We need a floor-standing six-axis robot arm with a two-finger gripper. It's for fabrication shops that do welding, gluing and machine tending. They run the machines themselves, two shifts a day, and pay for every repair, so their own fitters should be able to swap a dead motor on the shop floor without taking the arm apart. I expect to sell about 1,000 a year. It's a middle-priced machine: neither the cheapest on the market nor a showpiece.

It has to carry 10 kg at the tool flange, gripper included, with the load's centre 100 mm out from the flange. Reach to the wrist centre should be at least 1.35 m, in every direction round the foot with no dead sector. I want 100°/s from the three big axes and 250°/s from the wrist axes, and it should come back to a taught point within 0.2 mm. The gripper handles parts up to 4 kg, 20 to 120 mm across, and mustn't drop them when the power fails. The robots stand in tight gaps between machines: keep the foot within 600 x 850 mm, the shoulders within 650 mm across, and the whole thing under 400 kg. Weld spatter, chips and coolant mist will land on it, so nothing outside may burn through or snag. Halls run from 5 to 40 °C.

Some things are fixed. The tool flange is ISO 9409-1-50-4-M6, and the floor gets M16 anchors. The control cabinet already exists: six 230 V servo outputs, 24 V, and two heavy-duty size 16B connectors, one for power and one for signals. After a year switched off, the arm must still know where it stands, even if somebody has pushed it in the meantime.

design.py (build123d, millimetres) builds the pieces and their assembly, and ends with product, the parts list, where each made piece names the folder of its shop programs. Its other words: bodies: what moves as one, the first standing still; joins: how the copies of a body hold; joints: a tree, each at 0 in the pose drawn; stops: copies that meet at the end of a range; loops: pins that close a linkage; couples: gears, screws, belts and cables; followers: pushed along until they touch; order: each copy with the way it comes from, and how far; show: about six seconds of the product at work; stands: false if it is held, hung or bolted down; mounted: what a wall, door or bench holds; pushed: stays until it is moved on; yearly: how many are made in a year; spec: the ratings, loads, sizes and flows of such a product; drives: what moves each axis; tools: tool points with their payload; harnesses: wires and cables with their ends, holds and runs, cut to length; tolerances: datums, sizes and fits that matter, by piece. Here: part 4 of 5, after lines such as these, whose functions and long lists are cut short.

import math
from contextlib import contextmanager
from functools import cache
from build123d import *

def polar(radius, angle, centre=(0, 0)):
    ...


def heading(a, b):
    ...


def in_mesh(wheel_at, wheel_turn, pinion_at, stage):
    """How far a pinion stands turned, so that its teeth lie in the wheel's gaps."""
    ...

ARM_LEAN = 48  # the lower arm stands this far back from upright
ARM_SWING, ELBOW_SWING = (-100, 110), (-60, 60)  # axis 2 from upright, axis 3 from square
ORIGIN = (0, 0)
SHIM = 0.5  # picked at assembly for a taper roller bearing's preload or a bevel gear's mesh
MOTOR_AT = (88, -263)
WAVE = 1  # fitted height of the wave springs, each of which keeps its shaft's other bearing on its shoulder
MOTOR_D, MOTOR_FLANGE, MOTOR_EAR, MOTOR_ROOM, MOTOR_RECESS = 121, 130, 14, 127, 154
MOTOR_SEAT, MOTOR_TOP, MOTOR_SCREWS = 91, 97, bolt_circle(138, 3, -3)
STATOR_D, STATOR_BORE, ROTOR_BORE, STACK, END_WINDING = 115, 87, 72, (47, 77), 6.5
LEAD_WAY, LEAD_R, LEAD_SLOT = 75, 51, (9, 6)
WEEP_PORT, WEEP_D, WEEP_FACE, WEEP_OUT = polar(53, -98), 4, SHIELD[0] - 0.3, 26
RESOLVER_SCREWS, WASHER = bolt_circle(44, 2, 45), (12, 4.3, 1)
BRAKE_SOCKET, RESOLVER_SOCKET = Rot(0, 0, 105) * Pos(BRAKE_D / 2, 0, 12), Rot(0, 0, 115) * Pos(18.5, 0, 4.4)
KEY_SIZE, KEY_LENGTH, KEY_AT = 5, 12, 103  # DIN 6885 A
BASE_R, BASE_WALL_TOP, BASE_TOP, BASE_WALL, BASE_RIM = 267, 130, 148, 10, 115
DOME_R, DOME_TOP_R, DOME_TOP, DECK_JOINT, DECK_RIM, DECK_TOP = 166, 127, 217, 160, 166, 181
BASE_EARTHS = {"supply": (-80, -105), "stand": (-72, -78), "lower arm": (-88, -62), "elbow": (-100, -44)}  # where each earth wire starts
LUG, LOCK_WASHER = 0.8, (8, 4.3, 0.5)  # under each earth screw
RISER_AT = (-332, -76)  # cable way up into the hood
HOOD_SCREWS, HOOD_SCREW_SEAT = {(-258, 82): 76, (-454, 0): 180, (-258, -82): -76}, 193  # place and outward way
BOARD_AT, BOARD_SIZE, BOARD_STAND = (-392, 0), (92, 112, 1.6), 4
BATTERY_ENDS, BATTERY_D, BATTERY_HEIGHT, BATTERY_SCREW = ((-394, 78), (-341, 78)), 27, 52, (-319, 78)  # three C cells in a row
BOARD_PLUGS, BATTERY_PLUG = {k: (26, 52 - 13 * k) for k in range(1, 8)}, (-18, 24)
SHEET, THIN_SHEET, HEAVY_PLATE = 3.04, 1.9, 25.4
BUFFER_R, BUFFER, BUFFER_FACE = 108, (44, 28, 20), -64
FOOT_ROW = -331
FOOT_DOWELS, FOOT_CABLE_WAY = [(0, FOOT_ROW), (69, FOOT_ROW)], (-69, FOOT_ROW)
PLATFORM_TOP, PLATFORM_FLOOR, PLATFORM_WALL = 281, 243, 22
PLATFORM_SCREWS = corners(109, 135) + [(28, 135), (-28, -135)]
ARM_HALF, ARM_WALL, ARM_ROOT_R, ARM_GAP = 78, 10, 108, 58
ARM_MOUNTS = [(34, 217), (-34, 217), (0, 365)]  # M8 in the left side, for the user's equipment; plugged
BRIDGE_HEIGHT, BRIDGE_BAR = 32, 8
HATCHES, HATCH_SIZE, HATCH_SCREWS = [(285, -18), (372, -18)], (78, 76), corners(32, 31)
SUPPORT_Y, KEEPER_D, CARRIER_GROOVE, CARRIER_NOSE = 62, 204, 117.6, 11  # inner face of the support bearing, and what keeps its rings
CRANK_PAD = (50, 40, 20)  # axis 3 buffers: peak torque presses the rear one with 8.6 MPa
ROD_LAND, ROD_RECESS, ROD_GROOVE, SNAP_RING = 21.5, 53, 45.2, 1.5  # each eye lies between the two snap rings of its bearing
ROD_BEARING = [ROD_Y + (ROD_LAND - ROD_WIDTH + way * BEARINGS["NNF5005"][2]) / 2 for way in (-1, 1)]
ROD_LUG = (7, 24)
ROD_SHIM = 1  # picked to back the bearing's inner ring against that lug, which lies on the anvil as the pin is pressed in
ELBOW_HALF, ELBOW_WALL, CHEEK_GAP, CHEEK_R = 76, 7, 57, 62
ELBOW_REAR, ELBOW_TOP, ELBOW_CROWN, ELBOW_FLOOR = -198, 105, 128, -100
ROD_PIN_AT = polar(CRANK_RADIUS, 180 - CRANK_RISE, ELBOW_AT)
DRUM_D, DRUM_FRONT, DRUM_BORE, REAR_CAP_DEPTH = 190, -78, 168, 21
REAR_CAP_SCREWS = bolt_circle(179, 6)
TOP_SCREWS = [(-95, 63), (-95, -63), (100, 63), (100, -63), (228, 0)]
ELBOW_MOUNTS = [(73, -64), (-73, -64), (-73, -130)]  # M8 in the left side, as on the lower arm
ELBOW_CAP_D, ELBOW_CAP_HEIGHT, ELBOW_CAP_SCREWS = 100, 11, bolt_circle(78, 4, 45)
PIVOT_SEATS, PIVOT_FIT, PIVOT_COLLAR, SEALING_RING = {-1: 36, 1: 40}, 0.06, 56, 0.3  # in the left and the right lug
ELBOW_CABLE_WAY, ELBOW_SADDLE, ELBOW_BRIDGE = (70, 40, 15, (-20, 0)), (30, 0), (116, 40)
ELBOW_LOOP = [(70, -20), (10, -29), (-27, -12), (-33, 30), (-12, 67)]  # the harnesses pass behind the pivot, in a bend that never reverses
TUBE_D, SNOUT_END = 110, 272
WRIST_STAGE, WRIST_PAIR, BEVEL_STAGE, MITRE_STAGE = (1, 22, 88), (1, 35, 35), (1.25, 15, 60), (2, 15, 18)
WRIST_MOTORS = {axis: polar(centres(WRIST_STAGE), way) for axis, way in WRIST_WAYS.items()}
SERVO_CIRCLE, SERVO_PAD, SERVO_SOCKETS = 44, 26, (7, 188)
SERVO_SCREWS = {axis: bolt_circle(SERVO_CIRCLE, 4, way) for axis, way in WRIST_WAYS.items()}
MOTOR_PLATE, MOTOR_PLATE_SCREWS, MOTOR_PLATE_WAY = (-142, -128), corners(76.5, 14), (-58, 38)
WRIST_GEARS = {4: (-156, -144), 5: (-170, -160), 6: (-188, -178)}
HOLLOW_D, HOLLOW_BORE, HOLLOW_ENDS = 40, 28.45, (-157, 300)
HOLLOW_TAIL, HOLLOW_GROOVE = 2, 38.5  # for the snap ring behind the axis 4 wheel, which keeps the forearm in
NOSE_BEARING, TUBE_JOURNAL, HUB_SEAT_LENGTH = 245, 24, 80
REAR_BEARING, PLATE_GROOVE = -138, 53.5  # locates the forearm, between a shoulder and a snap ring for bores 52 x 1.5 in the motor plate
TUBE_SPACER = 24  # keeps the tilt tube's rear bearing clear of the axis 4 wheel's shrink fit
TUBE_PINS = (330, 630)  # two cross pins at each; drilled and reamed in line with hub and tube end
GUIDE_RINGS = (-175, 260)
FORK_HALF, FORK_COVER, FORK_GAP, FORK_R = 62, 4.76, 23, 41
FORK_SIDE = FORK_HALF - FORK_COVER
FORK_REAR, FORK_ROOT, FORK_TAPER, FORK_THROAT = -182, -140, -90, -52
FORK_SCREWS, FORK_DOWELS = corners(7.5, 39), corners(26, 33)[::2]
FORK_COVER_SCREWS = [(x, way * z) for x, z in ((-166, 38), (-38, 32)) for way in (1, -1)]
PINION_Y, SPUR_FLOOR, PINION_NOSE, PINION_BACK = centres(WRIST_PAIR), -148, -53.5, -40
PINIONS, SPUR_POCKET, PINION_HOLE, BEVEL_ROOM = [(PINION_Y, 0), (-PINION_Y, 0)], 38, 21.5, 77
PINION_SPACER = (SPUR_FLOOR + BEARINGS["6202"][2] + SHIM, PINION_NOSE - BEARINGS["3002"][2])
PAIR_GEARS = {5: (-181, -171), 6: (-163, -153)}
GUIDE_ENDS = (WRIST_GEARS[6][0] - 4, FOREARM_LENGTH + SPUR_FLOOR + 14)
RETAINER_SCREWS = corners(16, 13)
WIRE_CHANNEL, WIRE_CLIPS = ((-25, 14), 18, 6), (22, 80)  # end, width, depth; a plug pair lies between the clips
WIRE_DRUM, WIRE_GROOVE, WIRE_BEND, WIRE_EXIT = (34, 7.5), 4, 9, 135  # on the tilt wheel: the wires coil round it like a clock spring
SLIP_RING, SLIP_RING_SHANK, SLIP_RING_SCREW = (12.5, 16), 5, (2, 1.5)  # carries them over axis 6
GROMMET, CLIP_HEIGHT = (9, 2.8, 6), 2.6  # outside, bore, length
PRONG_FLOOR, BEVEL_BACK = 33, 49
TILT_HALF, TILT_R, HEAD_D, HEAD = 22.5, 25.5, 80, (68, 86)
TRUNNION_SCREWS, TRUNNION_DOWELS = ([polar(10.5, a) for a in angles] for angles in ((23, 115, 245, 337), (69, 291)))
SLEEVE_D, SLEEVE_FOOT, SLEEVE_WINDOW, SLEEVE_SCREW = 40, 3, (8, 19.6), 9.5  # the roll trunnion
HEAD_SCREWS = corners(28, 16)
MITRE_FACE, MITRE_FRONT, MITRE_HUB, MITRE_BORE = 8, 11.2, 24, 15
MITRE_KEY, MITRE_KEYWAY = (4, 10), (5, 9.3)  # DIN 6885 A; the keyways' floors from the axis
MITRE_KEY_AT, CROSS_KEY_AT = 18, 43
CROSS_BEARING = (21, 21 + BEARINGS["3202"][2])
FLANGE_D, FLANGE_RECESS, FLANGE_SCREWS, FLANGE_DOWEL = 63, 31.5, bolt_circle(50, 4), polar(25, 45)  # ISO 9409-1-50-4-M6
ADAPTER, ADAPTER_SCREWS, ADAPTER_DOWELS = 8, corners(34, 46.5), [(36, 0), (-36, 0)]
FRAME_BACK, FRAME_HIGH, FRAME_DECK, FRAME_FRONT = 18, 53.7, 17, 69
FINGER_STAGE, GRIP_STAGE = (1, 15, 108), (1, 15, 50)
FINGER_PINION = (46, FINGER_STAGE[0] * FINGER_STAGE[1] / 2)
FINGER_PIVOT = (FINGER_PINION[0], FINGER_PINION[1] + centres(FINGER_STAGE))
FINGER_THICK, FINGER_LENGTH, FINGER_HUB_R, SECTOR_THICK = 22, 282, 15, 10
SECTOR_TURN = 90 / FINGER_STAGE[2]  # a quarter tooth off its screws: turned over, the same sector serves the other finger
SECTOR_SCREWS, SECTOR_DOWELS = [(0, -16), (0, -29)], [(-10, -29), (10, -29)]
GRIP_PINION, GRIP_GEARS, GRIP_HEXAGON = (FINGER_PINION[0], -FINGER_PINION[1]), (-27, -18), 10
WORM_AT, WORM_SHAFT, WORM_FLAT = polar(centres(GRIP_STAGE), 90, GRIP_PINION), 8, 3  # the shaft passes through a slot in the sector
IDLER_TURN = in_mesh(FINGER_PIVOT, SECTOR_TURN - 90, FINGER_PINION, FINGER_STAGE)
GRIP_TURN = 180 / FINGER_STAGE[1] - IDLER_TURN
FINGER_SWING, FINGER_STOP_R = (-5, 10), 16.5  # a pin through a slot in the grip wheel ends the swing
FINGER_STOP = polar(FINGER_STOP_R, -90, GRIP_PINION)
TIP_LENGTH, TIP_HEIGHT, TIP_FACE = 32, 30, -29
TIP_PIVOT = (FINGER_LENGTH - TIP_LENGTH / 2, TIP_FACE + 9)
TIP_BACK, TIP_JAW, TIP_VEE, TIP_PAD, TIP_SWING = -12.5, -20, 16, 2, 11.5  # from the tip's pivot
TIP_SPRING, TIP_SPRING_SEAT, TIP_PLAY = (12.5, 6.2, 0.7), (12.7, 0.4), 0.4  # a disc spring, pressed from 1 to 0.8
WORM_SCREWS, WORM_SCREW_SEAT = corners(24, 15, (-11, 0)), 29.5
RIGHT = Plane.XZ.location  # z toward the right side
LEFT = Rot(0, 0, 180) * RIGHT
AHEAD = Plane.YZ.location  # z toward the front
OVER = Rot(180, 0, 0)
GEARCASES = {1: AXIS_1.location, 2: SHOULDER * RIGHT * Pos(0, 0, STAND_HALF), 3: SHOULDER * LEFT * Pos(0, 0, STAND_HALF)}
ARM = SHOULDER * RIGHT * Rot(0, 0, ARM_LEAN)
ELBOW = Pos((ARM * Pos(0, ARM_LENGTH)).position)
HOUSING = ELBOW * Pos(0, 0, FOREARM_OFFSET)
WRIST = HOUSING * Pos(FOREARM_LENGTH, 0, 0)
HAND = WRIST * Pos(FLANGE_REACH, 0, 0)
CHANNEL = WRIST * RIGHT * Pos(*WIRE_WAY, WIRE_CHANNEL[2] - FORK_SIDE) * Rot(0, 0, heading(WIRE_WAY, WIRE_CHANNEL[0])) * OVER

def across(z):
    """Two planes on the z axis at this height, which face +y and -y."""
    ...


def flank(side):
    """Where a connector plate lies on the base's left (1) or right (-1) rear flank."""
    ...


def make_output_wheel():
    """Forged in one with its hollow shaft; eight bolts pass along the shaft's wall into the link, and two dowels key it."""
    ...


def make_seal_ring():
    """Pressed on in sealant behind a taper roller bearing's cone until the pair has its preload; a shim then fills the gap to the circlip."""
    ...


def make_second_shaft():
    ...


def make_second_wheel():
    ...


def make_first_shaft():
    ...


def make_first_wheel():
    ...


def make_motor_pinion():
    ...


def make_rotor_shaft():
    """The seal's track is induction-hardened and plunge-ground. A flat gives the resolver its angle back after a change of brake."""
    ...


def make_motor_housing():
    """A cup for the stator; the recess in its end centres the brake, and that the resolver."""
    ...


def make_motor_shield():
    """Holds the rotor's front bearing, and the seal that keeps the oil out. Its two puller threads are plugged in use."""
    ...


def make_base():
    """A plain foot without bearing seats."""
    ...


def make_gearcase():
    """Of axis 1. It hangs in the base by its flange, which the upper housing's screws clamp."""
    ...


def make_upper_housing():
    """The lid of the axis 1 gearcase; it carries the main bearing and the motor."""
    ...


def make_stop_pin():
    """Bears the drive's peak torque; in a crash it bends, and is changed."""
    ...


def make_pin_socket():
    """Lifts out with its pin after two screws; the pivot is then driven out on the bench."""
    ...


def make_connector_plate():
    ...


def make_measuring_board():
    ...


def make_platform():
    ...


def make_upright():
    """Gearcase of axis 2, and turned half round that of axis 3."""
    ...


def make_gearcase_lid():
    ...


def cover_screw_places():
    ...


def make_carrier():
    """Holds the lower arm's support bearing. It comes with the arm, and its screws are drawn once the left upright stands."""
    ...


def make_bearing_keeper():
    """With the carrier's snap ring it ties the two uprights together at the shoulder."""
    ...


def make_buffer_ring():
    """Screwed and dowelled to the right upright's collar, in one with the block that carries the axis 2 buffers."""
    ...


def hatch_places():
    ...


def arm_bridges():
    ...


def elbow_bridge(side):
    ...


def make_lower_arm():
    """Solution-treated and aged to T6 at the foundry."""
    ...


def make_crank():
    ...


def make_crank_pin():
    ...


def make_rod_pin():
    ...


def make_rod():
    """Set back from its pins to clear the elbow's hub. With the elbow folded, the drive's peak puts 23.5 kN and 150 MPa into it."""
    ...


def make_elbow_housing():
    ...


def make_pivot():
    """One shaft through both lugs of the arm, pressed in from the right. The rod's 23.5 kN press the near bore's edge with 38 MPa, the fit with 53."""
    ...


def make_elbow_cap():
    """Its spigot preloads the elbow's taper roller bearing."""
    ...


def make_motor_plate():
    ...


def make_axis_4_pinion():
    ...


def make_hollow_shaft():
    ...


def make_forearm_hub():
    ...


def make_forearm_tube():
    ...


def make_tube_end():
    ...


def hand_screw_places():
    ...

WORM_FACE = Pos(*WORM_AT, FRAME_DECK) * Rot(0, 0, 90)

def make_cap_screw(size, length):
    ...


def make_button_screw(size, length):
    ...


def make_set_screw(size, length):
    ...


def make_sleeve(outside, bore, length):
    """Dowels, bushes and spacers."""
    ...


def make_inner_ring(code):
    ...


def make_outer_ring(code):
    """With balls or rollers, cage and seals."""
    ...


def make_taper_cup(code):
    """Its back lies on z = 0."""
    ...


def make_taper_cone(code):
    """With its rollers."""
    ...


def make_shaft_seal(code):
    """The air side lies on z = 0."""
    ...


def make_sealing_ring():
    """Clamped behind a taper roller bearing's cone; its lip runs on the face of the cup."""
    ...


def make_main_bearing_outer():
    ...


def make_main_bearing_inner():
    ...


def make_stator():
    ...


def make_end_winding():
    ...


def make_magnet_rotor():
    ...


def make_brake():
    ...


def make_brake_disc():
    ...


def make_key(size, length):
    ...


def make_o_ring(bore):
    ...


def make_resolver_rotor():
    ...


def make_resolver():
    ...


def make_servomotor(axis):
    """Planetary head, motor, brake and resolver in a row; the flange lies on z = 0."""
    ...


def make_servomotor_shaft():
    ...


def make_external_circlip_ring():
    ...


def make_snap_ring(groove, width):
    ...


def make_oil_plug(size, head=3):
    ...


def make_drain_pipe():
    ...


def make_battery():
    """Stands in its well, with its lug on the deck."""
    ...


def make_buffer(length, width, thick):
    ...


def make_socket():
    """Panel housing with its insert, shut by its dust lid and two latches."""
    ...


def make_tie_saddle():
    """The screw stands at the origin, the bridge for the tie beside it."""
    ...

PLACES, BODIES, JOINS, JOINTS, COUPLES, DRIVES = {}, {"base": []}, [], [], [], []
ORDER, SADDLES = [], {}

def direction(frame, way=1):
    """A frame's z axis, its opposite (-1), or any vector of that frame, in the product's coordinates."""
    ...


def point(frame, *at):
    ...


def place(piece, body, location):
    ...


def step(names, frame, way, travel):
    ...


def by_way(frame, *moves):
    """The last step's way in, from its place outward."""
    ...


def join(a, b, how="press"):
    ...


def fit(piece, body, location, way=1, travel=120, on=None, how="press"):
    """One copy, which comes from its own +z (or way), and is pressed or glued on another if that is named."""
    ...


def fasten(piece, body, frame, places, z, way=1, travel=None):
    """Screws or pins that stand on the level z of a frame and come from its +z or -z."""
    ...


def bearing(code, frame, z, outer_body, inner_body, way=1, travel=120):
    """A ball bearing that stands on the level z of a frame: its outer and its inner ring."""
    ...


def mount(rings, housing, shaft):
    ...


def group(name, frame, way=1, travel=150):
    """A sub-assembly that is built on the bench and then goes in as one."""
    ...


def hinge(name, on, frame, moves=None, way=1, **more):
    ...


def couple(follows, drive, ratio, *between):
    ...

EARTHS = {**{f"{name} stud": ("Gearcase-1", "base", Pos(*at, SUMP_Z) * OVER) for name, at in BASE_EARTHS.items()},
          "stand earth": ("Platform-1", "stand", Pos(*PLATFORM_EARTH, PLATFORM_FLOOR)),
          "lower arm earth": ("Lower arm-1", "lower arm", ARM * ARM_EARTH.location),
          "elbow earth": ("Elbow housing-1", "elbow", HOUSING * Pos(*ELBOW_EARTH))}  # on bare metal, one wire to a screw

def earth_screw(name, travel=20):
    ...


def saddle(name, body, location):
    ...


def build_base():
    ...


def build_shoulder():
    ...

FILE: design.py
def build_elbow():
    along = HOUSING * AHEAD
    housing = fit("Elbow housing", "elbow", HOUSING, travel=200)
    pivot = fit("Pivot", "lower arm", ELBOW * RIGHT, travel=160, on="Lower arm-1")
    for side in (ELBOW * RIGHT, ELBOW * LEFT):
        taper = side * Pos(0, 0, PIVOT_COLLAR + 17) * OVER
        fit("Sealing ring", "lower arm", side * Pos(0, 0, PIVOT_COLLAR - SEALING_RING))
        fit("Bearing 32006 cone", "lower arm", taper, -1, on=pivot)
        fit("Bearing 32006 cup", "elbow", taper, -1, on=housing)
        fit("Shim 55", "elbow", taper * OVER)
        fit("Elbow cap", "elbow", side)
        fasten("Cap screw M5x16", "elbow", side, ELBOW_CAP_SCREWS, ELBOW_HALF + ELBOW_CAP_HEIGHT - 5)
    on_pin = HOUSING * RIGHT * Pos(*ROD_PIN_AT)
    fit("Rod shim", "elbow", on_pin * Pos(0, 0, ROD_BEARING[0] - ROD_SHIM), (-1, 0, 0), 80)
    pin = fit("Rod pin", "elbow", on_pin, on=housing)
    fit("Circlip 25", "elbow", on_pin * Pos(0, 0, ROD_LUG[0] - 2.3), on=pin, how="snap")
    by_way(on_pin, (0, 0, -10), (-80, 0, 0))
    saddle("elbow", "elbow", HOUSING * Pos(*ELBOW_SADDLE, ELBOW_FLOOR + 9))
    earth_screw("elbow earth", 60)
    hinge("axis 3", "lower arm", ELBOW * RIGHT, "elbow", range=[ARM_LEAN + end for end in ELBOW_SWING])

    nose = bearing("61912", along, NOSE_BEARING, "elbow", "forearm")
    fit("Shaft seal 70", "elbow", along * Pos(0, 0, SNOUT_END - 1) * OVER, -1, on=housing)
    with group("forearm", along, 1, 480):
        hub = fit("Forearm hub", "forearm", along)
        shaft = fit("Hollow shaft", "forearm", along, -1, on=hub)
        tube = fit("Forearm tube", "forearm", along, on=hub)
        end = fit("Tube end", "forearm", WRIST * AHEAD, on=tube)
        for plane in [plane for z in TUBE_PINS for plane in across(z)]:
            fit("Dowel 6x12", "forearm", along * plane.offset(TUBE_D / 2 - 12.1).location, travel=20, on=tube)
        mount(bearing("6804", along, HOLLOW_ENDS[0] + TUBE_SPACER, "forearm", "tilt tube", -1), shaft, "Tilt tube-1")
        mount(bearing("6804", WRIST * AHEAD, FORK_REAR - 7, "forearm", "tilt tube"), end, "Tilt tube-1")
    join(nose[1], hub)
    fit("Shim 45", "forearm", along * Pos(0, 0, REAR_BEARING + 7), -1)  # picked to keep the nose bearing clear of its shoulder
    with group("wrist motors", along, -1, 300):
        plate = fit("Motor plate", "elbow", along)
        fit("Grommet", "elbow", along * Pos(*MOTOR_PLATE_WAY, MOTOR_PLATE[0] + GROMMET[2]) * OVER, travel=20, on=plate)
        mount(bearing("61808", along, REAR_BEARING, "elbow", "forearm", -1), plate, shaft)
        fit("Shim 52", "elbow", along * Pos(0, 0, REAR_BEARING - SHIM), -1)  # picked to take up the forearm's end play
        fit("Snap ring 52", "elbow", along * Pos(0, 0, REAR_BEARING - SHIM - SNAP_RING), -1, 20, plate, "snap")
        for axis, at in WRIST_MOTORS.items():
            rotor, kind = f"axis {axis} motor", {4: "Forearm motor", 5: "Wrist motor", 6: "Flange motor"}[axis]
            seat_, on_rotor = along * Pos(*at), along * Pos(*at) * Rot(0, 0, in_mesh(ORIGIN, 0, at, WRIST_STAGE))
            face = Pos(0, 0, MOTOR_PLATE[1])
            motor = step([place(kind, "elbow", seat_ * face), place(f"{kind} shaft", rotor, on_rotor * face)], along, 1, 60)
            fasten("Cap screw M4x16", "elbow", seat_, SERVO_SCREWS[axis], MOTOR_PLATE[0] + 5, -1)
            pinion = fit(f"Axis {axis} pinion", rotor, on_rotor, -1, on=motor[1], how="glue")
            hinge(rotor, "elbow", on_rotor * face)
            couple(rotor, {4: "axis 4", 5: "tilt tube", 6: "roll tube"}[axis], -WRIST_STAGE[2] / WRIST_STAGE[1], pinion, f"Axis {axis} wheel-1")
            rated, peak, speed = {4: (40, 64, 280), 5: (30, 50, 300), 6: (15, 25, 300)}[axis]  # what the gears bear; the motors give 67 N m or more
            DRIVES.append({"joint": f"axis {axis}", "by": motor, "rated": rated, "peak": peak, "speed": speed, "brake": True,
                           **({"with": f"axis {axis - 1}"} if axis > 4 else {})})
    fasten("Cap screw M5x25", "elbow", along, MOTOR_PLATE_SCREWS, MOTOR_PLATE[0], -1)
    fit("Shim 45", "forearm", along * Pos(0, 0, REAR_BEARING - SHIM), -1)  # picked to bring the wheel to its snap ring
    fit("Axis 4 wheel", "forearm", along, -1, on=shaft)
    fit("Snap ring 40", "forearm", along * Pos(0, 0, WRIST_GEARS[4][0] - SNAP_RING), -1, 20, shaft, "snap")
    tilt_tube = fit("Tilt tube", "tilt tube", along, travel=850)
    fit("Tube spacer", "tilt tube", along * Pos(0, 0, HOLLOW_ENDS[0]), -1)
    wheel = fit("Axis 5 wheel", "tilt tube", along, -1, on=tilt_tube)
    gear = fit("Tilt gear", "tilt tube", WRIST * AHEAD, on=tilt_tube)
    mount(bearing("6802", along, WRIST_GEARS[5][0] - 6, "tilt tube", "roll tube", -1), wheel, "Roll tube-1")
    mount(bearing("6802", WRIST * AHEAD, PAIR_GEARS[6][0] - 6, "tilt tube", "roll tube"), gear, "Roll tube-1")
    roll_tube = fit("Roll tube", "roll tube", along, travel=880)
    fit("Axis 6 wheel", "roll tube", along, -1, on=roll_tube)
    fit("Pair gear", "roll tube", WRIST * AHEAD, on=roll_tube)
    hinge("axis 4", "elbow", along * Pos(0, 0, NOSE_BEARING), "forearm", range=[-200, 200])
    hinge("tilt tube", "forearm", along * Pos(0, 0, HOLLOW_ENDS[0] + 3))
    hinge("roll tube", "forearm", along * Pos(0, 0, WRIST_GEARS[5][0] - 3))

def build_wrist():
    along, left, right = WRIST * AHEAD, WRIST * LEFT, WRIST * RIGHT
    for dowel in fasten("Dowel 6x20", "forearm", along, FORK_DOWELS, FORK_REAR - 10):
        join(dowel, "Tube end-1")
    with group("wrist", along, 1, 900):
        fork = fit("Fork", "forearm", WRIST)
        for x in WIRE_CLIPS:
            fit("Wire clip", "forearm", CHANNEL * Pos(x, 0), travel=40, on=fork, how="glue")
        pinions = list(zip((5, 6), PINIONS, ("tilt pinion", "roll pinion")))
        for axis, at, body in pinions:
            on_shaft = along * Pos(*at)
            with group(body, along, -1, 180):  # both outer rings slide into the fork
                shaft = fit("Pinion shaft", body, on_shaft)
                fit("Bevel pinion", body, on_shaft * OVER * Rot(0, 0, heading(at, ORIGIN)), -1, on=shaft)
                join(bearing("3002", on_shaft, PINION_SPACER[1], "forearm", body, -1, 140)[1], shaft)
                fit("Pinion spacer", body, on_shaft * Pos(0, 0, PINION_SPACER[0]), -1)
                fit("Shim 21", body, on_shaft * Pos(0, 0, PINION_SPACER[0] - SHIM), -1)
                join(bearing("6202", on_shaft, SPUR_FLOOR, "forearm", body, -1)[1], shaft)
            hinge(body, "forearm", on_shaft * Pos(0, 0, PINION_NOSE))
        fit("Bearing plate", "forearm", along * Pos(0, 0, SPUR_FLOOR - THIN_SHEET), -1)
        fasten("Button screw M4x10", "forearm", along, RETAINER_SCREWS, SPUR_FLOOR - THIN_SHEET, -1, 50)
        for axis, at, body in pinions:
            turned = Pos(*at, PAIR_GEARS[axis][0] + PAIR_GEARS[6][1]) * Rot(0, 0, in_mesh(ORIGIN, 0, at, WRIST_PAIR))
            fit("Pair gear", body, along * turned * OVER, on=f"Pinion shaft-{axis - 4}")
        with group("tilt housing", along):
            housing = fit("Tilt housing", "tilt", WRIST)
            _, rings = step([place("Slip ring", "tilt", along), place("Slip ring rotor", "flange", along)], along, 1, 120)
            fasten("Set screw M4x16", "tilt", WRIST, [SLIP_RING_SCREW], SLIP_RING[0] / 2 + 16, travel=30)
            join(fit("Drive sleeve", "flange", along * Pos(0, 0, MITRE_FRONT), on=rings), "Flange shaft-1")
            with group("flange shaft", along):
                flange = fit("Flange shaft", "flange", along)
                with group("bearing cap", along, -1):
                    cap = fit("Bearing cap", "tilt", along)
                    fit("Shaft seal 32", "tilt", along * Pos(0, 0, HEAD[1] + 4.5) * OVER, -1, on=cap)
                mount(bearing("6005", along, HEAD[1] - 12, "tilt", "flange", -1), housing, flange)
                fit("Circlip 25", "flange", along * Pos(0, 0, HEAD[1] - 13.2), -1, on=flange, how="snap")
                join(bearing("6203", along, MITRE_HUB, "tilt", "flange", -1)[1], flange)
                fit("Mitre key", "flange", along * Pos(MITRE_KEYWAY[0], 0, MITRE_KEY_AT) * AHEAD, travel=15, on=flange)
                driven = fit("Mitre gear", "flange", along, -1, on=flange)
            fasten("Cap screw M3x22", "tilt", along, HEAD_SCREWS, HEAD[0], -1)
        with group("tilt trunnion", left):  # a sleeve presses it into the fork by the outer ring
            journal = fit("Tilt trunnion", "tilt", left)
            fit("Shim 35", "tilt", left * Pos(0, 0, PRONG_FLOOR), -1)
            mount(bearing("61806", left, PRONG_FLOOR - 7, "forearm", "tilt", -1), fork, journal)
        tilt_wheel = fit("Tilt bevel wheel", "tilt", left * Pos(0, 0, PINION_Y))
        for dowel in fasten("Dowel 5x35", "tilt", left, TRUNNION_DOWELS, BEVEL_BACK - 35.5):
            join(dowel, "Tilt trunnion-1")
        fasten("Cap screw M4x35", "tilt", left, TRUNNION_SCREWS, BEVEL_BACK)
        fit("Wire drum", "tilt", left, on="Tilt trunnion-1")
        with group("cross shaft", right):  # the fork is warmed, so that the outer ring slides into its seat
            on_cross = right * Rot(0, 0, 180 / MITRE_STAGE[1])
            driving = fit("Mitre pinion", "cross shaft", on_cross)
            fit("Shim 21", "cross shaft", right * Pos(0, 0, CROSS_BEARING[0] - SHIM))
            mount(bearing("3202", right, CROSS_BEARING[0], "tilt", "cross shaft"), "Roll trunnion-1", driving)
            fit("Shim 21", "cross shaft", right * Pos(0, 0, CROSS_BEARING[1]))
            fit("Mitre key", "cross shaft", on_cross * Pos(MITRE_KEYWAY[0], 0, CROSS_KEY_AT) * AHEAD, travel=15, on=driving)
            trunnion = fit("Roll trunnion", "tilt", right, on=housing)
            fit("Shim 45", "tilt", right * Pos(0, 0, PRONG_FLOOR), -1)
            mount(bearing("61808", right, PRONG_FLOOR - 7, "forearm", "tilt", -1), fork, trunnion)
            roll_wheel = fit("Roll bevel wheel", "cross shaft", on_cross * Pos(0, 0, PINION_Y), on=driving)
        for way in (1, -1):
            fasten("Countersunk screw M5x8", "tilt", WRIST, [(0, -SLEEVE_SCREW)], way * TILT_R, way, 40)
        guide = fit("Guide tube", "forearm", HOUSING * AHEAD, -1, on=fork, how="glue")
        for z in reversed(GUIDE_RINGS):  # these carry it in the roll tube
            fit("Guide ring", "forearm", HOUSING * AHEAD * Pos(0, 0, z), -1, z - GUIDE_ENDS[0] + 20, guide, "glue")
        fit("Guide bush", "forearm", HOUSING * AHEAD * Pos(0, 0, GUIDE_ENDS[0] - 1), -1, 20, guide)
    for places, way in ((FORK_SCREWS[:2], 1), (FORK_SCREWS[2:], -1)):
        fasten("Cap screw M8x60", "forearm", along, places, FORK_ROOT)
        by_way(along, (0, 0, 62), (0, 60 * way, 0))
    hinge("axis 5", "forearm", left, "tilt", range=[-120, 120])
    hinge("axis 6", "tilt", along * Pos(0, 0, HEAD[1]), "flange", range=[-200, 200])
    hinge("cross shaft", "tilt", right * Pos(0, 0, PRONG_FLOOR), way=-1)
    # Each couple has one driver; in truth motor 5 also turns with axis 4, and motor 6 with axes 4 and 5
    bevel = BEVEL_STAGE[2] / BEVEL_STAGE[1]
    couple("tilt pinion", "axis 5", bevel, "Bevel pinion-1", tilt_wheel)
    couple("tilt tube", "tilt pinion", -1, "Tilt gear-1", "Pair gear-2")
    couple("cross shaft", "axis 6", MITRE_STAGE[2] / MITRE_STAGE[1], driving, driven)
    couple("roll pinion", "cross shaft", -bevel, "Bevel pinion-2", roll_wheel)
    couple("roll tube", "roll pinion", -1, "Pair gear-1", "Pair gear-3")


FINGERS = (("left finger", HAND), ("right finger", HAND * OVER))


def build_gripper():
    along, on_motor = HAND * AHEAD, HAND * WORM_FACE
    on_idler, on_pinion = HAND * Pos(*FINGER_PINION) * Rot(0, 0, IDLER_TURN), HAND * Pos(*GRIP_PINION) * Rot(0, 0, GRIP_TURN)
    on_shaft = HAND * Pos(*WORM_AT) * Rot(0, 0, in_mesh(GRIP_PINION, GRIP_TURN, WORM_AT, GRIP_STAGE))
    join(*fasten("Dowel 6x12", "flange", along, [FLANGE_DOWEL], -7), "Flange shaft-1")
    adapter = fit("Adapter plate", "flange", along)
    fasten("Countersunk screw M6x16", "flange", along, FLANGE_SCREWS, ADAPTER)
    for dowel in fasten("Dowel 6x12", "flange", along, ADAPTER_DOWELS, 1):
        join(dowel, adapter)
    fit("Grommet", "flange", along * Pos(0, 0, -3), travel=30, on=adapter)
    with group("gripper", along, 1, 60):
        frame = fit("Gripper frame", "flange", HAND)
        for on, z, way in ((on_pinion, FRAME_DECK - 5.5, 1), (on_shaft, -FRAME_DECK, -1)):
            fit("Shaft bush", "flange", on * Pos(0, 0, z), way, 20, frame)
        pinion = fit("Grip pinion", "grip pinion", on_pinion, -1, 50)
        fit("Pinion bush", "flange", on_pinion * Pos(0, 0, -FRAME_DECK - 0.2), -1, 30, frame)
        with group("idler", HAND, (0, 1, 0), 100):
            idler = fit("Idler pinion", "idler", on_idler)
            fit("Idler bush", "idler", on_idler * Pos(0, 0, -10), on=idler)
        fit("Dowel 6x32", "flange", on_idler * Pos(0, 0, -16), -1, 50, frame)
        sectors = []
        for body, side in FINGERS:
            on_pivot, below = side * Pos(*FINGER_PIVOT), -1 if side is HAND else 1
            with group(body, HAND, (0, -below, 0), 100):
                finger = fit("Finger", body, on_pivot)
                rebate = Pos(0, 0, FINGER_THICK / 2) * Rot(0, 0, -90) * (Pos(0, 0, -SECTOR_THICK) if side is HAND else OVER)
                sectors += step([place("Sector", body, on_pivot * rebate * Rot(0, 0, SECTOR_TURN))], on_pivot, 1, 30)
                fit("Finger bush", body, on_pivot * Pos(0, 0, -FINGER_THICK / 2), on=finger)
                for dowel in fasten("Dowel 5x20", body, on_pivot, SECTOR_DOWELS, -10):
                    join(dowel, finger)
                fasten("Cap screw M5x16", body, on_pivot, SECTOR_SCREWS, 5.2 - FINGER_THICK / 2, -1)
            fit("Dowel 10x32", "flange", on_pivot * Pos(0, 0, -16), below, 50, frame)
        motor = step([place("Worm motor", "flange", on_motor), place("Worm motor shaft", "gripper motor", on_shaft * Pos(0, 0, FRAME_DECK))], HAND, 1, 70)
        fasten("Cap screw M4x35", "flange", on_motor, WORM_SCREWS, WORM_SCREW_SEAT)
        driving = fit("Drive pinion", "gripper motor", on_shaft, -1, 50, motor[1], "glue")
        wheel = fit("Grip wheel", "grip pinion", on_pinion, -1, 50, pinion, "glue")
        fit("Dowel 6x45", "flange", HAND * Pos(*FINGER_STOP, FRAME_DECK - 45), -1, 50, frame)
    fasten("Cap screw M5x16", "flange", along, ADAPTER_SCREWS, 0, -1)
    hinge("gripper", "flange", HAND * Pos(*FINGER_PIVOT), "left finger", range=list(FINGER_SWING))
    hinge("right finger", "flange", HAND * OVER * Pos(*FINGER_PIVOT), way=-1, range=[-end for end in reversed(FINGER_SWING)])
    hinge("gripper motor", "flange", on_shaft, holds_by=motor)
    hinge("grip pinion", "flange", on_pinion)
    hinge("idler", "flange", on_idler)
    ratio = FINGER_STAGE[2] / FINGER_STAGE[1]
    couple("idler", "gripper", -ratio, idler, sectors[0])
    couple("grip pinion", "idler", -1, pinion, idler)
    couple("right finger", "grip pinion", -1 / ratio, sectors[1], pinion)
    couple("gripper motor", "grip pinion", -GRIP_STAGE[2] / GRIP_STAGE[1], driving, wheel)
    # 7 N m x 24 x 0.9 is 280 N at each tip, for work of 10 to 145 mm. The pads hold 196 N (friction 0.35); 5 kg, which is what the wrist
    # carries so far out, pull 195 N in a brake stop. The worm locks itself.
    DRIVES.append({"joint": "gripper", "by": motor, "rated": 150, "peak": 175, "speed": 3.5, "brake": False})


def close_covers():
    fit("Hood", "base", Pos())
    by_way(Pos(), (0, 0, 8), (-34, 0, 8), (0, 0, 50))  # out from under the platform's dog
    fasten("Cap screw M5x20", "base", Pos(), HOOD_SCREWS, HOOD_SCREW_SEAT)
    by_way(Pos(), (0, 0, 70), (-500, 0, 0))
    fit("Deck plate", "stand", Pos(0, 0, PLATFORM_TOP), travel=40)
    fasten("Countersunk screw M4x10", "stand", Pos(), PLATFORM_SCREWS, PLATFORM_TOP + SHEET)
    for axis in (2, 3):
        fit("Cover", "stand", GEARCASES[axis])
        for at in cover_screw_places():
            fit("Countersunk screw M5x16", "stand", GEARCASES[axis] * at, travel=20)
    for at in hatch_places():
        fit("Hatch", "lower arm", ARM * at, travel=60)
        fasten("Button screw M4x10", "lower arm", ARM * at, HATCH_SCREWS, THIN_SHEET)
    fasten("Set screw M8x8", "lower arm", ARM, ARM_MOUNTS, -ARM_HALF, -1, 30)
    fasten("Set screw M8x8", "elbow", HOUSING * RIGHT, ELBOW_MOUNTS, -ELBOW_HALF, -1, 30)
    fit("Rear cap", "elbow", HOUSING * AHEAD, -1, 60)
    fasten("Cap screw M4x25", "elbow", HOUSING * AHEAD, REAR_CAP_SCREWS, ELBOW_REAR - REAR_CAP_DEPTH + 5, -1)
    fit("Elbow cover", "elbow", HOUSING, travel=60)
    fasten("Cap screw M5x16", "elbow", HOUSING, TOP_SCREWS, ELBOW_TOP + 6, travel=40)
    for side in (WRIST * RIGHT, WRIST * OVER * RIGHT):
        fit("Wrist cover", "forearm", side * Pos(0, 0, FORK_SIDE), travel=40)
        fasten("Countersunk screw M4x12", "forearm", side, FORK_COVER_SCREWS, FORK_HALF)
    fit("Gripper shell", "flange", HAND, (1, 0, 0), 400)
    for at in hand_screw_places():
        fit("Countersunk screw M4x16", "flange", HAND * at, travel=20)
    for body, side in FINGERS:
        on_pin, swivel = side * Pos(*FINGER_PIVOT) * Pos(*TIP_PIVOT), f"{body} tip"
        on_tip = on_pin * Pos(0, 0, TIP_PLAY / 2)
        spring = fit("Disc spring", body, on_pin * Pos(0, 0, FINGER_THICK / 2 - TIP_SPRING_SEAT[1]), travel=20)
        tip = fit("Finger tip", swivel, on_tip, (1, 0, 0), 40)
        fit("Dowel 5x30", body, on_tip * Pos(0, 0, -TIP_HEIGHT / 2), travel=35, on=BODIES[body][0])
        for way in (1, -1):
            fit("Finger pad", swivel, on_tip * Pos(way * (TIP_LENGTH + TIP_VEE) / 4, TIP_JAW) * RIGHT, travel=20, on=tip, how="glue")
        hinge(swivel, body, on_tip, range=[-TIP_SWING, TIP_SWING], holds_by=[spring, tip])


build_base()
build_shoulder()
build_elbow()
build_wrist()
build_gripper()
close_covers()


# ======== Wiring
# The cabinet holds the fuses, the six drives (230 V), the 24 V supply and the stop circuit, which cuts the drives and drops the brakes.
# Power socket, right flank: three phases, earth, thermistor and brake (24 V, 0.8 A) of each motor (5 A on axes 1 to 3, 2.4 A on 4 to 6),
# and the gripper motor (24 V, 1.5 A) with its encoder (24 V, 0.02 A), all by the harness Power. The cabinet lacks the reversing, current-limited
# output that this motor needs: a driver in the base, still to be worked out, must make it.
# Protective earth comes by the socket's leading PE contact, which is part of its frame; from the base a wire goes to each of stand, lower arm and elbow housing.
# The gripper's wires part at plugs in the elbow housing and the fork; they cross axis 5 in a flat coil, and axis 6 by a slip ring.
# Signal socket, left flank: 24 V, 0.3 A and RS-485 for the measuring board, which reads the six resolvers by the harness Signal.
# With the cabinet off, the battery (10.8 V, 0.4 mA) keeps the board counting; the board reports its voltage.
# Each resolver winding has a screened twisted pair, with its screen earthed at the board. The two sockets take different plugs.
# All wire is fine-stranded, and lies loose and unsleeved where axes 1 and 2 twist it.

def track(frame, *places):
    return [point(frame, *at) for at in places]


def terminal(on, by, frame, at=(0, 0, 0), out=(1, 0, 0), row=(0, 1, 0), **more):
    """The crimped wires are threaded first, and get their housings afterwards."""
    return {"on": on, "by": by, "at": point(frame, *at), "out": direction(frame, out), "row": direction(frame, row), "fitted_in_place": True, **more}


def breakout(frame, at, along):
    return {"at": point(frame, *at), "along": direction(frame, along)}


def tie(on, frame, at, along):
    return {"tie": on, **breakout(frame, at, along)}


def saddle_tie(name, lift, aside=0):
    copy, frame = SADDLES[name]
    return tie(copy, frame, (13, aside, 5 + lift), (1, 0, 0))


def socket_end(piece, plate, contacts):
    return terminal(plate, f"heavy-duty {contacts}", PLACES[piece][0], (0, 0, -12), (0, 0, -1), (1, 0, 0), drawn=f"{piece}-1", amps=10,
                    keyed="by its insert and coding pins")


def servo_end(axis, by, aside):
    motor = {4: "Forearm motor-1", 5: "Wrist motor-1", 6: "Flange motor-1"}[axis]
    frame = HOUSING * AHEAD * Pos(*WRIST_MOTORS[axis], MOTOR_PLATE[1])
    return terminal(motor, by, frame, (aside, SERVO_PAD, SERVO_SOCKETS[1]), (0, 1, 0), (0, 0, 1), keyed="numbered by axis")


def trunk(side, lift):
    """Holds and runs from the base to the elbow housing; the two harnesses lie side by side."""
    floor, right, left, aside = Pos(), GEARCASES[2], GEARCASES[3], side * (8.6 - lift)
    beside_bar = BRIDGE_BAR / 2 + lift - 0.6
    holds = {
        "sump": saddle_tie(("base", side < 0), lift + 0.6),
        **{f"platform {k}": saddle_tie(("platform", k), lift, aside * (1 if k == 2 else -1)) for k in (2, 3)},
        **{f"lid {k}": saddle_tie((k, 0), lift, aside) for k in (2, 3)},
        **{f"well {k}": saddle_tie((k, 1), lift - 1.4, aside / 2 + side) for k in (2, 3)},
        "axis 2": saddle_tie((2, 2), lift - 0.6, aside),
        **{f"arm {k}": tie("Lower arm-1", ARM * bridge, (0, beside_bar, 0) if (k, side) == (4, 1) else (0, 0, -side * beside_bar), (1, 0, 0))
           for k, bridge in enumerate(arm_bridges(), 1)},
        "floor": saddle_tie("elbow", lift - 0.6, -aside) | {"after": "Shaft seal 70-1"},  # looped then, and drawn tight on the laid harness
        "nose": tie("Elbow housing-1", HOUSING * elbow_bridge(side), (0, 0, beside_bar), (-side, 0, 0)),
    }
    runs = [
        *[["sump", *track(floor, (-130, y - 14 * side, 36), (x - 40, y - 4 * side, 30 - x), (x, y, 80), (x, y, 130), (x, y, 215), (x + 14 * way, y + 14 * way, 250)), f"platform {k}"]
          for k, way in ((2, -1), (3, 1)) for x, y in [(5 * (side + way), 5 * (way - side))]],
        *[[f"platform {k}", *track(case, (FOOT_CABLE_WAY[0] + aside * way, FOOT_ROW, -10), (-72, -319 + 6 * side, 45), (-72 - aside, -278, 86)), f"lid {k}"]
          for k, case, way in ((2, right, 1), (3, left, -1))],
        *[[f"lid {k}", *track(case, (-45, -168 + 4 * side, 106), (5, -165 + 4 * side, 104)), f"well {k}"] for k, case in ((2, right), (3, left))],
        ["lid 2", "axis 2"],
        ["axis 2", *track(right, (-52 - aside, -38 + aside, 110), (-14 - aside, -10 + aside, 104), (-aside, aside, 50), (-aside, aside, -75)),
         *track(ARM, (25 + 7 * side, 45, 34)), "arm 1"],
        *[[f"arm {k}", f"arm {k + 1}"] for k in (1, 2, 3)],
        ["arm 4", *track(ELBOW, *[(x, -7 * side, z) for x, z in ELBOW_LOOP]), "floor"],
        ["floor", *track(HOUSING, (78, -20 * side, -68), (94, -44 * side, -36), (122, -48 * side, 5)), "nose"],
    ]
    return holds, runs


def harness(name, ends, holds, main, branches, wires, cables=()):
    twisted = ("platform 2", "platform 3", "arm 1")
    runs = [{"via": [run[0], CUT_LENGTHS[name][run[-1]], *run[1:]], **({} if run[-1] in twisted else {"cover": "grey braid" if run in main else "twisted"})}
            for run in main + branches]
    return {"name": name, "after": "@gripper", "ends": ends, "holds": holds, "runs": runs, "wires": wires, "cables": list(cables)}


def screened_pair(start, end, pin, nets, amps, section=0.08, diameter=2):
    """Two cores and the drain wire, on three pins in a row."""
    cores = [[net, str(pin + k), str(pin + k), colour, load] for k, (net, colour, load) in enumerate(zip((*nets, "GND"), ("white", "blue", "grey"), (amps, amps, 0)))]
    return {"kind": f"3x{section} screened robot cable, PTFE, twisted pair with drain wire", "d": diameter, "from": start, "to": end, "cores": cores}


def motor_cores(k):
    size, amps = ("0.75 mm2", 5) if k < 4 else ("0.5 mm2", 2.4)
    cores = [(f"U{k}", size, "brown", amps), (f"V{k}", size, "black", amps), (f"W{k}", size, "grey", amps), ("PE", size, "green-yellow", 0),
             (f"PTC{k}", "AWG26", "white", 0.01), (f"PTC return {k}", "AWG26", "violet", 0.01),
             (f"Brake {k}", "AWG24", "red", 0.8), (f"Brake return {k}", "AWG24", "blue", 0.8)]
    return [(net, f"{gauge} PTFE {colour}", load) for net, gauge, colour, load in cores]


def inline_plug(by, body, frame, way, mate):
    """One half of a plug pair that lies along its frame's x axis."""
    return {"by": by, "body": body, "at": point(frame, 0, 0, 0), "out": direction(frame, (way, 0, 0)), "row": direction(frame, (0, 1, 0)),
            "mates": mate, "fitted_in_place": True}


MOTOR_PLUGS = {1: ("Mini-Fit 2x3", "base", Pos(-288, -57, 217) * Rot(0, 0, 195)),
               **{k: ("Mini-Fit 2x3", "stand", GEARCASES[k] * Pos(104, -160, 98) * Rot(0, 0, 180)) for k in (2, 3)}}
ELBOW_PLUG = "Micro-Fit 2x3", "elbow", HOUSING * Pos(-40, -57, 52)
FORK_PLUG = "SL 6", "forearm", CHANNEL * Pos(sum(WIRE_CLIPS) / 2, 0, WIRE_CHANNEL[2] / 2) * Rot(0, 0, 180)


def lead(name, after, ends, holds, runs, cores):
    """A harness without branches, from its first end to its second."""
    start, end = ends
    return {"name": name, "after": after, "ends": ends, "holds": holds, "runs": runs,
            "wires": [[net, f"{start}.{pin}", f"{end}.{pin}", kind, amps] for pin, (net, kind, amps) in enumerate(cores, 1)]}


def motor_leads(k):
    slot_ = GEARCASES[k] * Pos(*MOTOR_AT) * Rot(0, 0, LEAD_WAY) * Pos(LEAD_R, 0)
    ends = {"plug": inline_plug(*MOTOR_PLUGS[k], -1, f"Power.motor {k}"),
            "winding": terminal(f"End winding-{2 * k}", "lead", slot_, (0, 0, STACK[1] + END_WINDING), (0, 0, 1), pitch=1.8)}
    way = [] if k == 1 else track(GEARCASES[k], (118, -197, 108), (133, -175, 100))
    return lead(f"Motor {k} leads", f"Stator-{k}", ends, {}, [{"via": ["winding", 85 if k == 1 else 100, point(slot_, 0, 0, MOTOR_TOP), *way, "plug"], "cover": "sleeve"}], motor_cores(k)[:6])


def gripper_cores(motor_gauge="AWG26"):
    cores = [("Gripper open", motor_gauge, "orange", 1.5), ("Gripper shut", motor_gauge, "yellow", 1.5), ("Encoder supply", "AWG26", "red", 0.02),
             ("Encoder return", "AWG26", "black", 0.02), ("Encoder A", "AWG26", "white", 0.01), ("Encoder B", "AWG26", "green", 0.01)]
    return [(net, f"{gauge} PTFE {colour}", load) for net, gauge, colour, load in cores]


def gripper_leads():
    along, left, top = WRIST * AHEAD, WRIST * LEFT, BEVEL_BACK + WIRE_DRUM[1] - 3
    plate, hand = ({"by": f"Grommet-{k}", **breakout(at, (0, 0, GROMMET[2] / 2), (0, 0, 1))} for k, at in enumerate(PLACES["Grommet"], 1))
    rear, front = ({"by": f"Wire clip-{k}", **breakout(at, (0, 0, CLIP_HEIGHT), (1, 0, 0))} for k, at in enumerate(PLACES["Wire clip"], 1))
    groove = left * Rot(0, 0, WIRE_EXIT) * Pos(WIRE_BEND, 0) * Rot(0, 0, 45)
    drum = {"by": "glue", "on": "Wire drum-1", **breakout(groove, (WIRE_BEND, 0, top), (0, 1, 0))}
    through_forearm = [*track(HOUSING, (-190, -52, 30), (-209, -22, 13), (-196, 0, 0), (0, 0, 0)), *track(WRIST, (-135, 0, 0), (-122, 8, 5), (-121, 44, 28))]
    coil = track(left, *[(*polar(radius, WIRE_EXIT + 60 * k), top) for k, radius in enumerate((29, 29, 28, 27, 25.5, 24, 21.5), -1)])
    return [
        lead("Forearm", "@wrist", {"elbow": inline_plug(*ELBOW_PLUG, -1, "Power.gripper"), "fork": inline_plug(*FORK_PLUG, 1, "Wrist.fork")},
             {"plate": plate, "clip": rear}, [{"via": ["elbow", 100, "plate", 1140, *through_forearm, "clip"], "cover": "twisted"}, ["clip", 22, "fork"]],
             gripper_cores("AWG24")),
        lead("Wrist", "Wire drum-1", {"fork": inline_plug(*FORK_PLUG, -1, "Forearm.fork"),
                                      "brushes": terminal("Slip ring-1", "lead", left, (0, 0, SLIP_RING[0] / 2), (0, 0, 1), (1, 0, 0), pitch=0.9)},
             {"clip": front, "drum": drum}, [["fork", 22, "clip"], {"via": ["clip", 255, *coil, "drum"], "cover": "sleeve"},
                                             ["drum", 70, *track(groove, (0, WIRE_BEND, top)), point(left, 0, 0, BEVEL_BACK - 2), "brushes"]], gripper_cores()),
        lead("Hand", "@gripper", {"rings": terminal("Slip ring rotor-1", "lead", along, (0, 0, MITRE_FRONT + 6), (0, 0, 1), pitch=0.9),
                                  "motor": terminal("Worm motor-1", "JST PH 6", HAND * WORM_FACE, (-70, 20.5, 16.5), row=(0, 0, 1))},
             {"grommet": hand}, [{"via": ["rings", 90, "grommet", 85, *track(HAND, (13, 0, 7), (15, 0, 20), (22, -8, 31)), "motor"], "cover": "twisted"}],
             gripper_cores())]


def battery_lead():
    ends = {"board": {"board": "Measuring board-1", "ref": "J8"},
            "cells": terminal("Battery-1", "lead", Pos(*BATTERY_ENDS[0]), (0, -BATTERY_D / 2, BASE_TOP + BATTERY_HEIGHT - 2), (0, -1, 0), (1, 0, 0), pitch=1.5)}
    return lead("Battery lead", "Battery-1", ends, {}, [{"via": ["cells", 55, "board"], "cover": "twisted"}],
                [("CELL", "AWG24 PTFE red", 0.15), ("GND", "AWG24 PTFE black", 0.15)])


def power_harness():
    floor, (holds, runs) = Pos(), trunk(1, 5.2)
    ends = {"socket": socket_end("Socket", "Connector plate-2", 72), "gripper": inline_plug(*ELBOW_PLUG, 1, "Forearm.elbow")}
    wires = []
    for k in range(1, 7):
        if k < 4:
            ends[f"motor {k}"] = inline_plug(*MOTOR_PLUGS[k], 1, f"Motor {k} leads.plug")
            ends[f"brake {k}"] = terminal(f"Brake-{k}", "JST XH 2", PLACES["Brake"][k - 1] * BRAKE_SOCKET)
        else:
            ends[f"motor {k}"] = servo_end(k, "Micro-Fit 2x4", -SERVO_SOCKETS[0])
        for pin, (net, kind, amps) in enumerate(motor_cores(k), 1):
            wires.append([net, f"socket.{len(wires) + 1}", f"brake {k}.{pin - 6}" if k < 4 and pin > 6 else f"motor {k}.{pin}", kind, amps])
    for pin, (net, kind, amps) in enumerate(gripper_cores("AWG22"), 1):
        wires.append([net, f"socket.{len(wires) + 1}", f"gripper.{pin}", kind, amps])
    for name, (casting, _, frame) in EARTHS.items():
        ends[name] = terminal(casting, "ring M4", frame, (0, 0, LOCK_WASHER[2]), (-1, 0, 0), (0, 0, 1))
    for name in BASE_EARTHS:
        wires.append(["PE", "socket.PE" if name == "supply" else f"{name} earth.1", f"{name} stud.1", "1.5 mm2 PTFE green-yellow", 0])
    holds |= {"flank": breakout(flank(-1).location, (0, -18, -70), (0, -0.5, -1)),
              "riser": breakout(floor, (RISER_AT[0] + 7, RISER_AT[1] - 4, DECK_TOP), (0, 0, 1))}
    loose = [
        ["flank", *track(floor, (-150, -122, 62)), "supply stud"],
        *[["sump", *track(floor, (-150, y / 2 - 10, 66)), f"{name} stud"] for name, (_, y) in BASE_EARTHS.items() if name != "supply"],
        ["platform 2", *track(floor, (-52, -88, 256)), "stand earth"],
        ["arm 2", *track(ARM, (75, 318, 5)), "lower arm earth"],
        ["nose", *track(HOUSING, (135, -34, 78), (175, -6, 72)), "elbow earth"],
        ["flank", *track(floor, (-225, -95, 48), (-310, -90, 66)), "riser"],
        ["riser", "motor 1"],
        ["riser", *track(floor, (-320, -66, 198)), "brake 1"],
        *[[f"well {k}", f"motor {k}"] for k in (2, 3)],
        *[[f"well {k}", *track(GEARCASES[k], (80, -176, 103), (73, -202, 106)), f"brake {k}"] for k in (2, 3)],
        *[["nose", *track(HOUSING, *way), f"motor {k}"] for k, way in
          ((4, [(110, -30, 105), (72, -10, 114)]), (5, [(118, -10, 78), (85, 32, 50)]), (6, [(105, -46, 72), (66, -46, 40)]))],
        ["nose", *track(HOUSING, (95, -52, 88), (20, -56, 62)), "gripper"],
    ]
    return harness("Power", ends, holds, [["socket", "flank"], ["flank", *track(floor, (-240, -90, 58)), "sump"], *runs], loose, wires)


def signal_harness():
    floor, (holds, runs) = Pos(), trunk(-1, 3.2)
    ends = {"socket": socket_end("Signal socket", "Connector plate-1", 16), **{f"board {k}": {"board": "Measuring board-1", "ref": f"J{k}", "keyed": "numbered by axis", "fitted_in_place": True}
                                        for k in BOARD_PLUGS}}
    wires = [[net, f"socket.{pin}", f"board 7.{pin}", f"AWG24 PTFE {colour}", 0.3] for pin, (net, colour) in enumerate((("+24V", "red"), ("GND", "black")), 1)]
    cables = [screened_pair("socket", "board 7", 3, ("A", "B"), 0.06, 0.14, 2.5)]
    for k in range(1, 7):
        if k < 4:
            ends[f"resolver {k}"] = terminal(f"Resolver-{k}", "PicoBlade 9", PLACES["Resolver"][k - 1] * RESOLVER_SOCKET)
        else:
            ends[f"resolver {k}"] = servo_end(k, "Micro-Fit 2x5", SERVO_SOCKETS[0])
        for pin, net, amps in ((1, f"EXC{1 + k // 4}", 0.03), (4, f"SIN{k}", 0.01), (7, f"COS{k}", 0.01)):
            cables.append(screened_pair(f"board {k}", f"resolver {k}", pin, (net, "GND"), amps))
    holds |= {"riser": breakout(floor, (RISER_AT[0] - 3, RISER_AT[1], DECK_TOP), (0, 0, -1)), "tail": saddle_tie(("base", 2), 4.2)}
    main = [
        ["riser", *track(floor, (-338, -72, 105)), "tail"],
        ["tail", *track(floor, (-235, 35, 55), (-215, 125, 64)), "socket"],
        ["tail", *track(floor, (-240, 15, 68)), "sump"], *runs]
    loose = [
        *[["riser", *track(Pos(*BOARD_AT), (x + 16 + k, y / 2 - 40, 220)), f"board {k}"] for k, (x, y) in BOARD_PLUGS.items()],
        ["riser", *track(floor, (-325, -70, 207), (-297, -45, 204)), "resolver 1"],
        *[[f"well {k}", *track(GEARCASES[k], (76, -186, 106), (69, -220, 115)), f"resolver {k}"] for k in (2, 3)],
        *[["nose", *track(HOUSING, *way), f"resolver {k}"] for k, way in
          ((4, [(110, 30, 105), (72, 10, 114)]), (5, [(105, 46, 72), (66, 46, 40)]), (6, [(122, 10, 86), (88, -32, 52)]))],
    ]
    return harness("Signal", ends, holds, main, loose, wires, cables)


CUT_LENGTHS = {  # of the run that ends here
    "Power": {"flank": 70, "sump": 130, "riser": 285, "motor 1": 55, "brake 1": 60, "platform 2": 500, "platform 3": 520, "lid 3": 290, "well 3": 165,
              "motor 3": 38, "brake 3": 75, "lid 2": 285, "well 2": 165, "motor 2": 38, "brake 2": 75, "axis 2": 120, "arm 1": 510, "arm 2": 160,
              "arm 3": 130, "arm 4": 185, "floor": 335, "nose": 180, "motor 4": 150, "motor 5": 185, "motor 6": 150, "gripper": 205,
              "supply stud": 145, "stand stud": 160, "lower arm stud": 145, "elbow stud": 130, "stand earth": 105, "lower arm earth": 130, "elbow earth": 125},
    "Signal": {"socket": 285, "tail": 165, "sump": 120, "platform 2": 455, "platform 3": 495, "lid 3": 295, "well 3": 155, "resolver 3": 100,
               "lid 2": 290, "well 2": 155, "axis 2": 120, "arm 1": 540, "arm 2": 160, "arm 3": 130, "arm 4": 185, "floor": 335,
               "nose": 180, "resolver 4": 150, "resolver 5": 150, "resolver 6": 200, "resolver 2": 100, "board 1": 150,
               "board 2": 140, "board 3": 130, "board 4": 120, "board 5": 110, "board 6": 100, "board 7": 95, "resolver 1": 100},
}


def copies(piece, part):
    return [location * part for location in PLACES[piece]]


if __name__ == "__main__":
    assembly = Compound(children=[
        *copies("Base", make_base()),  # Base
        *copies("Gearcase", make_gearcase()),  # Gearcase
        *copies("Shaft seal 100", make_shaft_seal("100")),  # Shaft seal 100
        *copies("Shim 140", make_sleeve(139.7, 110, SHIM)),  # Shim 140
        *copies("Bearing 32920 cup", make_taper_cup("32920")),  # Bearing 32920 cup
        *copies("Bearing 6002 outer ring", make_outer_ring("6002")),  # Bearing 6002 outer ring

        *copies("Bearing 6002 inner ring", make_inner_ring("6002")),  # Bearing 6002 inner ring
        *copies("Bearing 6205 outer ring", make_outer_ring("6205")),  # Bearing 6205 outer ring
        *copies("Bearing 6205 inner ring", make_inner_ring("6205")),  # Bearing 6205 inner ring
        *copies("Bearing 61904 outer ring", make_outer_ring("61904")),  # Bearing 61904 outer ring
        *copies("Bearing 61904 inner ring", make_inner_ring("61904")),  # Bearing 61904 inner ring
        *copies("Motor housing", make_motor_housing()),  # Motor housing
        *copies("Cap screw M5x14", make_cap_screw(5, 14)),  # Cap screw M5x14
        *copies("Stator", make_stator()),  # Stator
        *copies("End winding", make_end_winding()),  # End winding
        *copies("Rotor shaft", make_rotor_shaft()),  # Rotor shaft
        *copies("Magnet rotor", make_magnet_rotor()),  # Magnet rotor
        *copies("Motor shield", make_motor_shield()),  # Motor shield
        *copies("Set screw M6x6", make_set_screw(6, 6)),  # Set screw M6x6
        *copies("O-ring 121", make_o_ring(MOTOR_D)),  # O-ring 121
        *copies("O-ring 5", make_o_ring(WEEP_D + 1)),  # O-ring 5
        *copies("Shaft seal 20", make_shaft_seal("20")),  # Shaft seal 20
        *copies("Motor pinion", make_motor_pinion()),  # Motor pinion
        *copies("Second shaft", make_second_shaft()),  # Second shaft
        *copies("Second wheel", make_second_wheel()),  # Second wheel
        *copies("First shaft", make_first_shaft()),  # First shaft
        *copies("First wheel", make_first_wheel()),  # First wheel
        *copies("Output wheel", make_output_wheel()),  # Output wheel
        *copies("Bearing 32920 cone", make_taper_cone("32920")),  # Bearing 32920 cone
        *copies("Seal ring", make_seal_ring()),  # Seal ring
        *copies("Shaft seal 120", make_shaft_seal("120")),  # Shaft seal 120
        *copies("Shim 120", make_sleeve(119.8, 100.1, SHIM)),  # Shim 120
        *copies("Circlip 100", make_external_circlip_ring()),  # Circlip 100
        *copies("Dowel 12x30", make_sleeve(12, 0, 30)),  # Dowel 12x30
        *copies("Wave spring 32", make_sleeve(31.6, 27, WAVE)),  # Wave spring 32
        *copies("Wave spring 37", make_sleeve(36.6, 32, WAVE)),  # Wave spring 37
        *copies("Wave spring 52", make_sleeve(51.6, 44, WAVE)),  # Wave spring 52
        *copies("Dowel 6x20", make_sleeve(6, 0, 20)),  # Dowel 6x20
        *copies("Dowel 8x20", make_sleeve(8, 0, 20)),  # Dowel 8x20
        *copies("Upper housing", make_upper_housing()),  # Upper housing
        *copies("Cap screw M8x45", make_cap_screw(8, 45)),  # Cap screw M8x45
        *copies("Oil plug", make_oil_plug(12)),  # Oil plug
        *copies("Breather plug", make_oil_plug(12, 10)),  # Breather plug
        *copies("Drain plug", make_oil_plug(16)),  # Drain plug
        *copies("Drain pipe", make_drain_pipe()),  # Drain pipe
        *copies("Key", make_key(KEY_SIZE, KEY_LENGTH)),  # Key
        *copies("Brake", make_brake()),  # Brake
        *copies("Brake disc", make_brake_disc()),  # Brake disc
        *copies("Cap screw M4x20", make_cap_screw(4, 20)),  # Cap screw M4x20
        *copies("Resolver", make_resolver()),  # Resolver
        *copies("Resolver rotor", make_resolver_rotor()),  # Resolver rotor
        *copies("Washer M4", make_sleeve(*WASHER)),  # Washer M4
        *copies("Cap screw M3x8", make_cap_screw(3, 8)),  # Cap screw M3x8
        *copies("Set screw M6x10", make_set_screw(6, 10)),  # Set screw M6x10
        *copies("Main bearing outer ring", make_main_bearing_outer()),  # Main bearing outer ring
        *copies("Main bearing inner ring", make_main_bearing_inner()),  # Main bearing inner ring
        *copies("Cap screw M8x35", make_cap_screw(8, 35)),  # Cap screw M8x35
        *copies("Stop pin", make_stop_pin()),  # Stop pin
        *copies("Pin socket", make_pin_socket()),  # Pin socket
        *copies("Dowel 10x55", make_sleeve(10, 0, 55)),  # Dowel 10x55
        *copies("Cap screw M6x20", make_cap_screw(6, 20)),  # Cap screw M6x20
        *copies("Board spacer", make_sleeve(6, 3.2, BOARD_STAND)),  # Board spacer
        *copies("Measuring board", make_measuring_board()),  # Measuring board
        *copies("Battery", make_battery()),  # Battery
        *copies("Cap screw M3x12", make_cap_screw(3, 12)),  # Cap screw M3x12
        *copies("Connector plate", make_connector_plate()),  # Connector plate
        *copies("Button screw M5x12", make_button_screw(5, 12)),  # Button screw M5x12
        *copies("Socket", make_socket()),  # Socket
        *copies("Signal socket", make_socket()),  # Signal socket
        *copies("Button screw M4x8", make_button_screw(4, 8)),  # Button screw M4x8
        *copies("Tie saddle", make_tie_saddle()),  # Tie saddle
        *copies("Lock washer", make_sleeve(*LOCK_WASHER)),  # Lock washer
        *copies("Platform", make_platform()),  # Platform
        *copies("Cap screw M10x140", make_cap_screw(10, 140)),  # Cap screw M10x140
        *copies("Dowel 8x24", make_sleeve(8, 0, 24)),  # Dowel 8x24
        *copies("Upright", make_upright()),  # Upright
        *copies("Gearcase lid", make_gearcase_lid()),  # Gearcase lid
        *copies("Cap screw M8x20", make_cap_screw(8, 20)),  # Cap screw M8x20
        *copies("Set screw M10x10", make_set_screw(10, 10)),  # Set screw M10x10
        *copies("Buffer ring", make_buffer_ring()),  # Buffer ring
        *copies("Cap screw M8x25", make_cap_screw(8, 25)),  # Cap screw M8x25
        *copies("Arm buffer", make_buffer(*BUFFER)),  # Arm buffer
        *copies("Cap screw M10x40", make_cap_screw(10, 40)),  # Cap screw M10x40
        *copies("Lower arm", make_lower_arm()),  # Lower arm
        *copies("Crank", make_crank()),  # Crank
        *copies("Crank buffer", make_buffer(*CRANK_PAD)),  # Crank buffer
        *copies("Bearing keeper", make_bearing_keeper()),  # Bearing keeper
        *copies("Snap ring 120", make_snap_ring(CARRIER_GROOVE, 4)),  # Snap ring 120
        *copies("Bearing 61824 outer ring", make_outer_ring("61824")),  # Bearing 61824 outer ring
        *copies("Bearing 61824 inner ring", make_inner_ring("61824")),  # Bearing 61824 inner ring
        *copies("Rod", make_rod()),  # Rod
        *copies("Bearing NNF5005 outer ring", make_outer_ring("NNF5005")),  # Bearing NNF5005 outer ring
        *copies("Bearing NNF5005 inner ring", make_inner_ring("NNF5005")),  # Bearing NNF5005 inner ring
        *copies("Snap ring 47", make_snap_ring(ROD_GROOVE, 2.3)),  # Snap ring 47
        *copies("Snap ring 40", make_snap_ring(HOLLOW_GROOVE, 2.3)),  # Snap ring 40
        *copies("Crank pin", make_crank_pin()),  # Crank pin
        *copies("Carrier", make_carrier()),  # Carrier
        *copies("Elbow housing", make_elbow_housing()),  # Elbow housing
        *copies("Pivot", make_pivot()),  # Pivot
        *copies("Sealing ring", make_sealing_ring()),  # Sealing ring
        *copies("Bearing 32006 cone", make_taper_cone("32006")),  # Bearing 32006 cone
        *copies("Bearing 32006 cup", make_taper_cup("32006")),  # Bearing 32006 cup
        *copies("Shim 55", make_sleeve(54.8, 45, SHIM)),  # Shim 55
        *copies("Elbow cap", make_elbow_cap()),  # Elbow cap
        *copies("Cap screw M5x16", make_cap_screw(5, 16)),  # Cap screw M5x16
        *copies("Rod shim", make_sleeve(35, 25.1, ROD_SHIM)),  # Rod shim
        *copies("Rod pin", make_rod_pin()),  # Rod pin
        *copies("Bearing 61912 outer ring", make_outer_ring("61912")),  # Bearing 61912 outer ring
        *copies("Bearing 61912 inner ring", make_inner_ring("61912")),  # Bearing 61912 inner ring
        *copies("Shaft seal 70", make_shaft_seal("70")),  # Shaft seal 70
        *copies("Forearm hub", make_forearm_hub()),  # Forearm hub
        *copies("Hollow shaft", make_hollow_shaft()),  # Hollow shaft
        *copies("Forearm tube", make_forearm_tube()),  # Forearm tube
        *copies("Tube end", make_tube_end()),  # Tube end
        *copies("Bearing 6804 outer ring", make_outer_ring("6804")),  # Bearing 6804 outer ring
        *copies("Bearing 6804 inner ring", make_inner_ring("6804")),  # Bearing 6804 inner ring
        *copies("Motor plate", make_motor_plate()),  # Motor plate
        *copies("Grommet", make_sleeve(*GROMMET)),  # Grommet
        *copies("Bearing 61808 outer ring", make_outer_ring("61808")),  # Bearing 61808 outer ring
        *copies("Bearing 61808 inner ring", make_inner_ring("61808")),  # Bearing 61808 inner ring
        *copies("Shim 52", make_sleeve(51.8, 47, SHIM)),  # Shim 52
        *copies("Snap ring 52", make_snap_ring(PLATE_GROOVE - 2 * 2.3, 2.3)),  # Snap ring 52
        *copies("Forearm motor", make_servomotor(4)),  # Forearm motor
        *copies("Forearm motor shaft", make_servomotor_shaft()),  # Forearm motor shaft
        *copies("Cap screw M4x16", make_cap_screw(4, 16)),  # Cap screw M4x16
        *copies("Axis 4 pinion", make_axis_4_pinion()),  # Axis 4 pinion
        *copies("Wrist motor", make_servomotor(5)),  # Wrist motor
        *copies("Wrist motor shaft", make_servomotor_shaft()),  # Wrist motor shaft
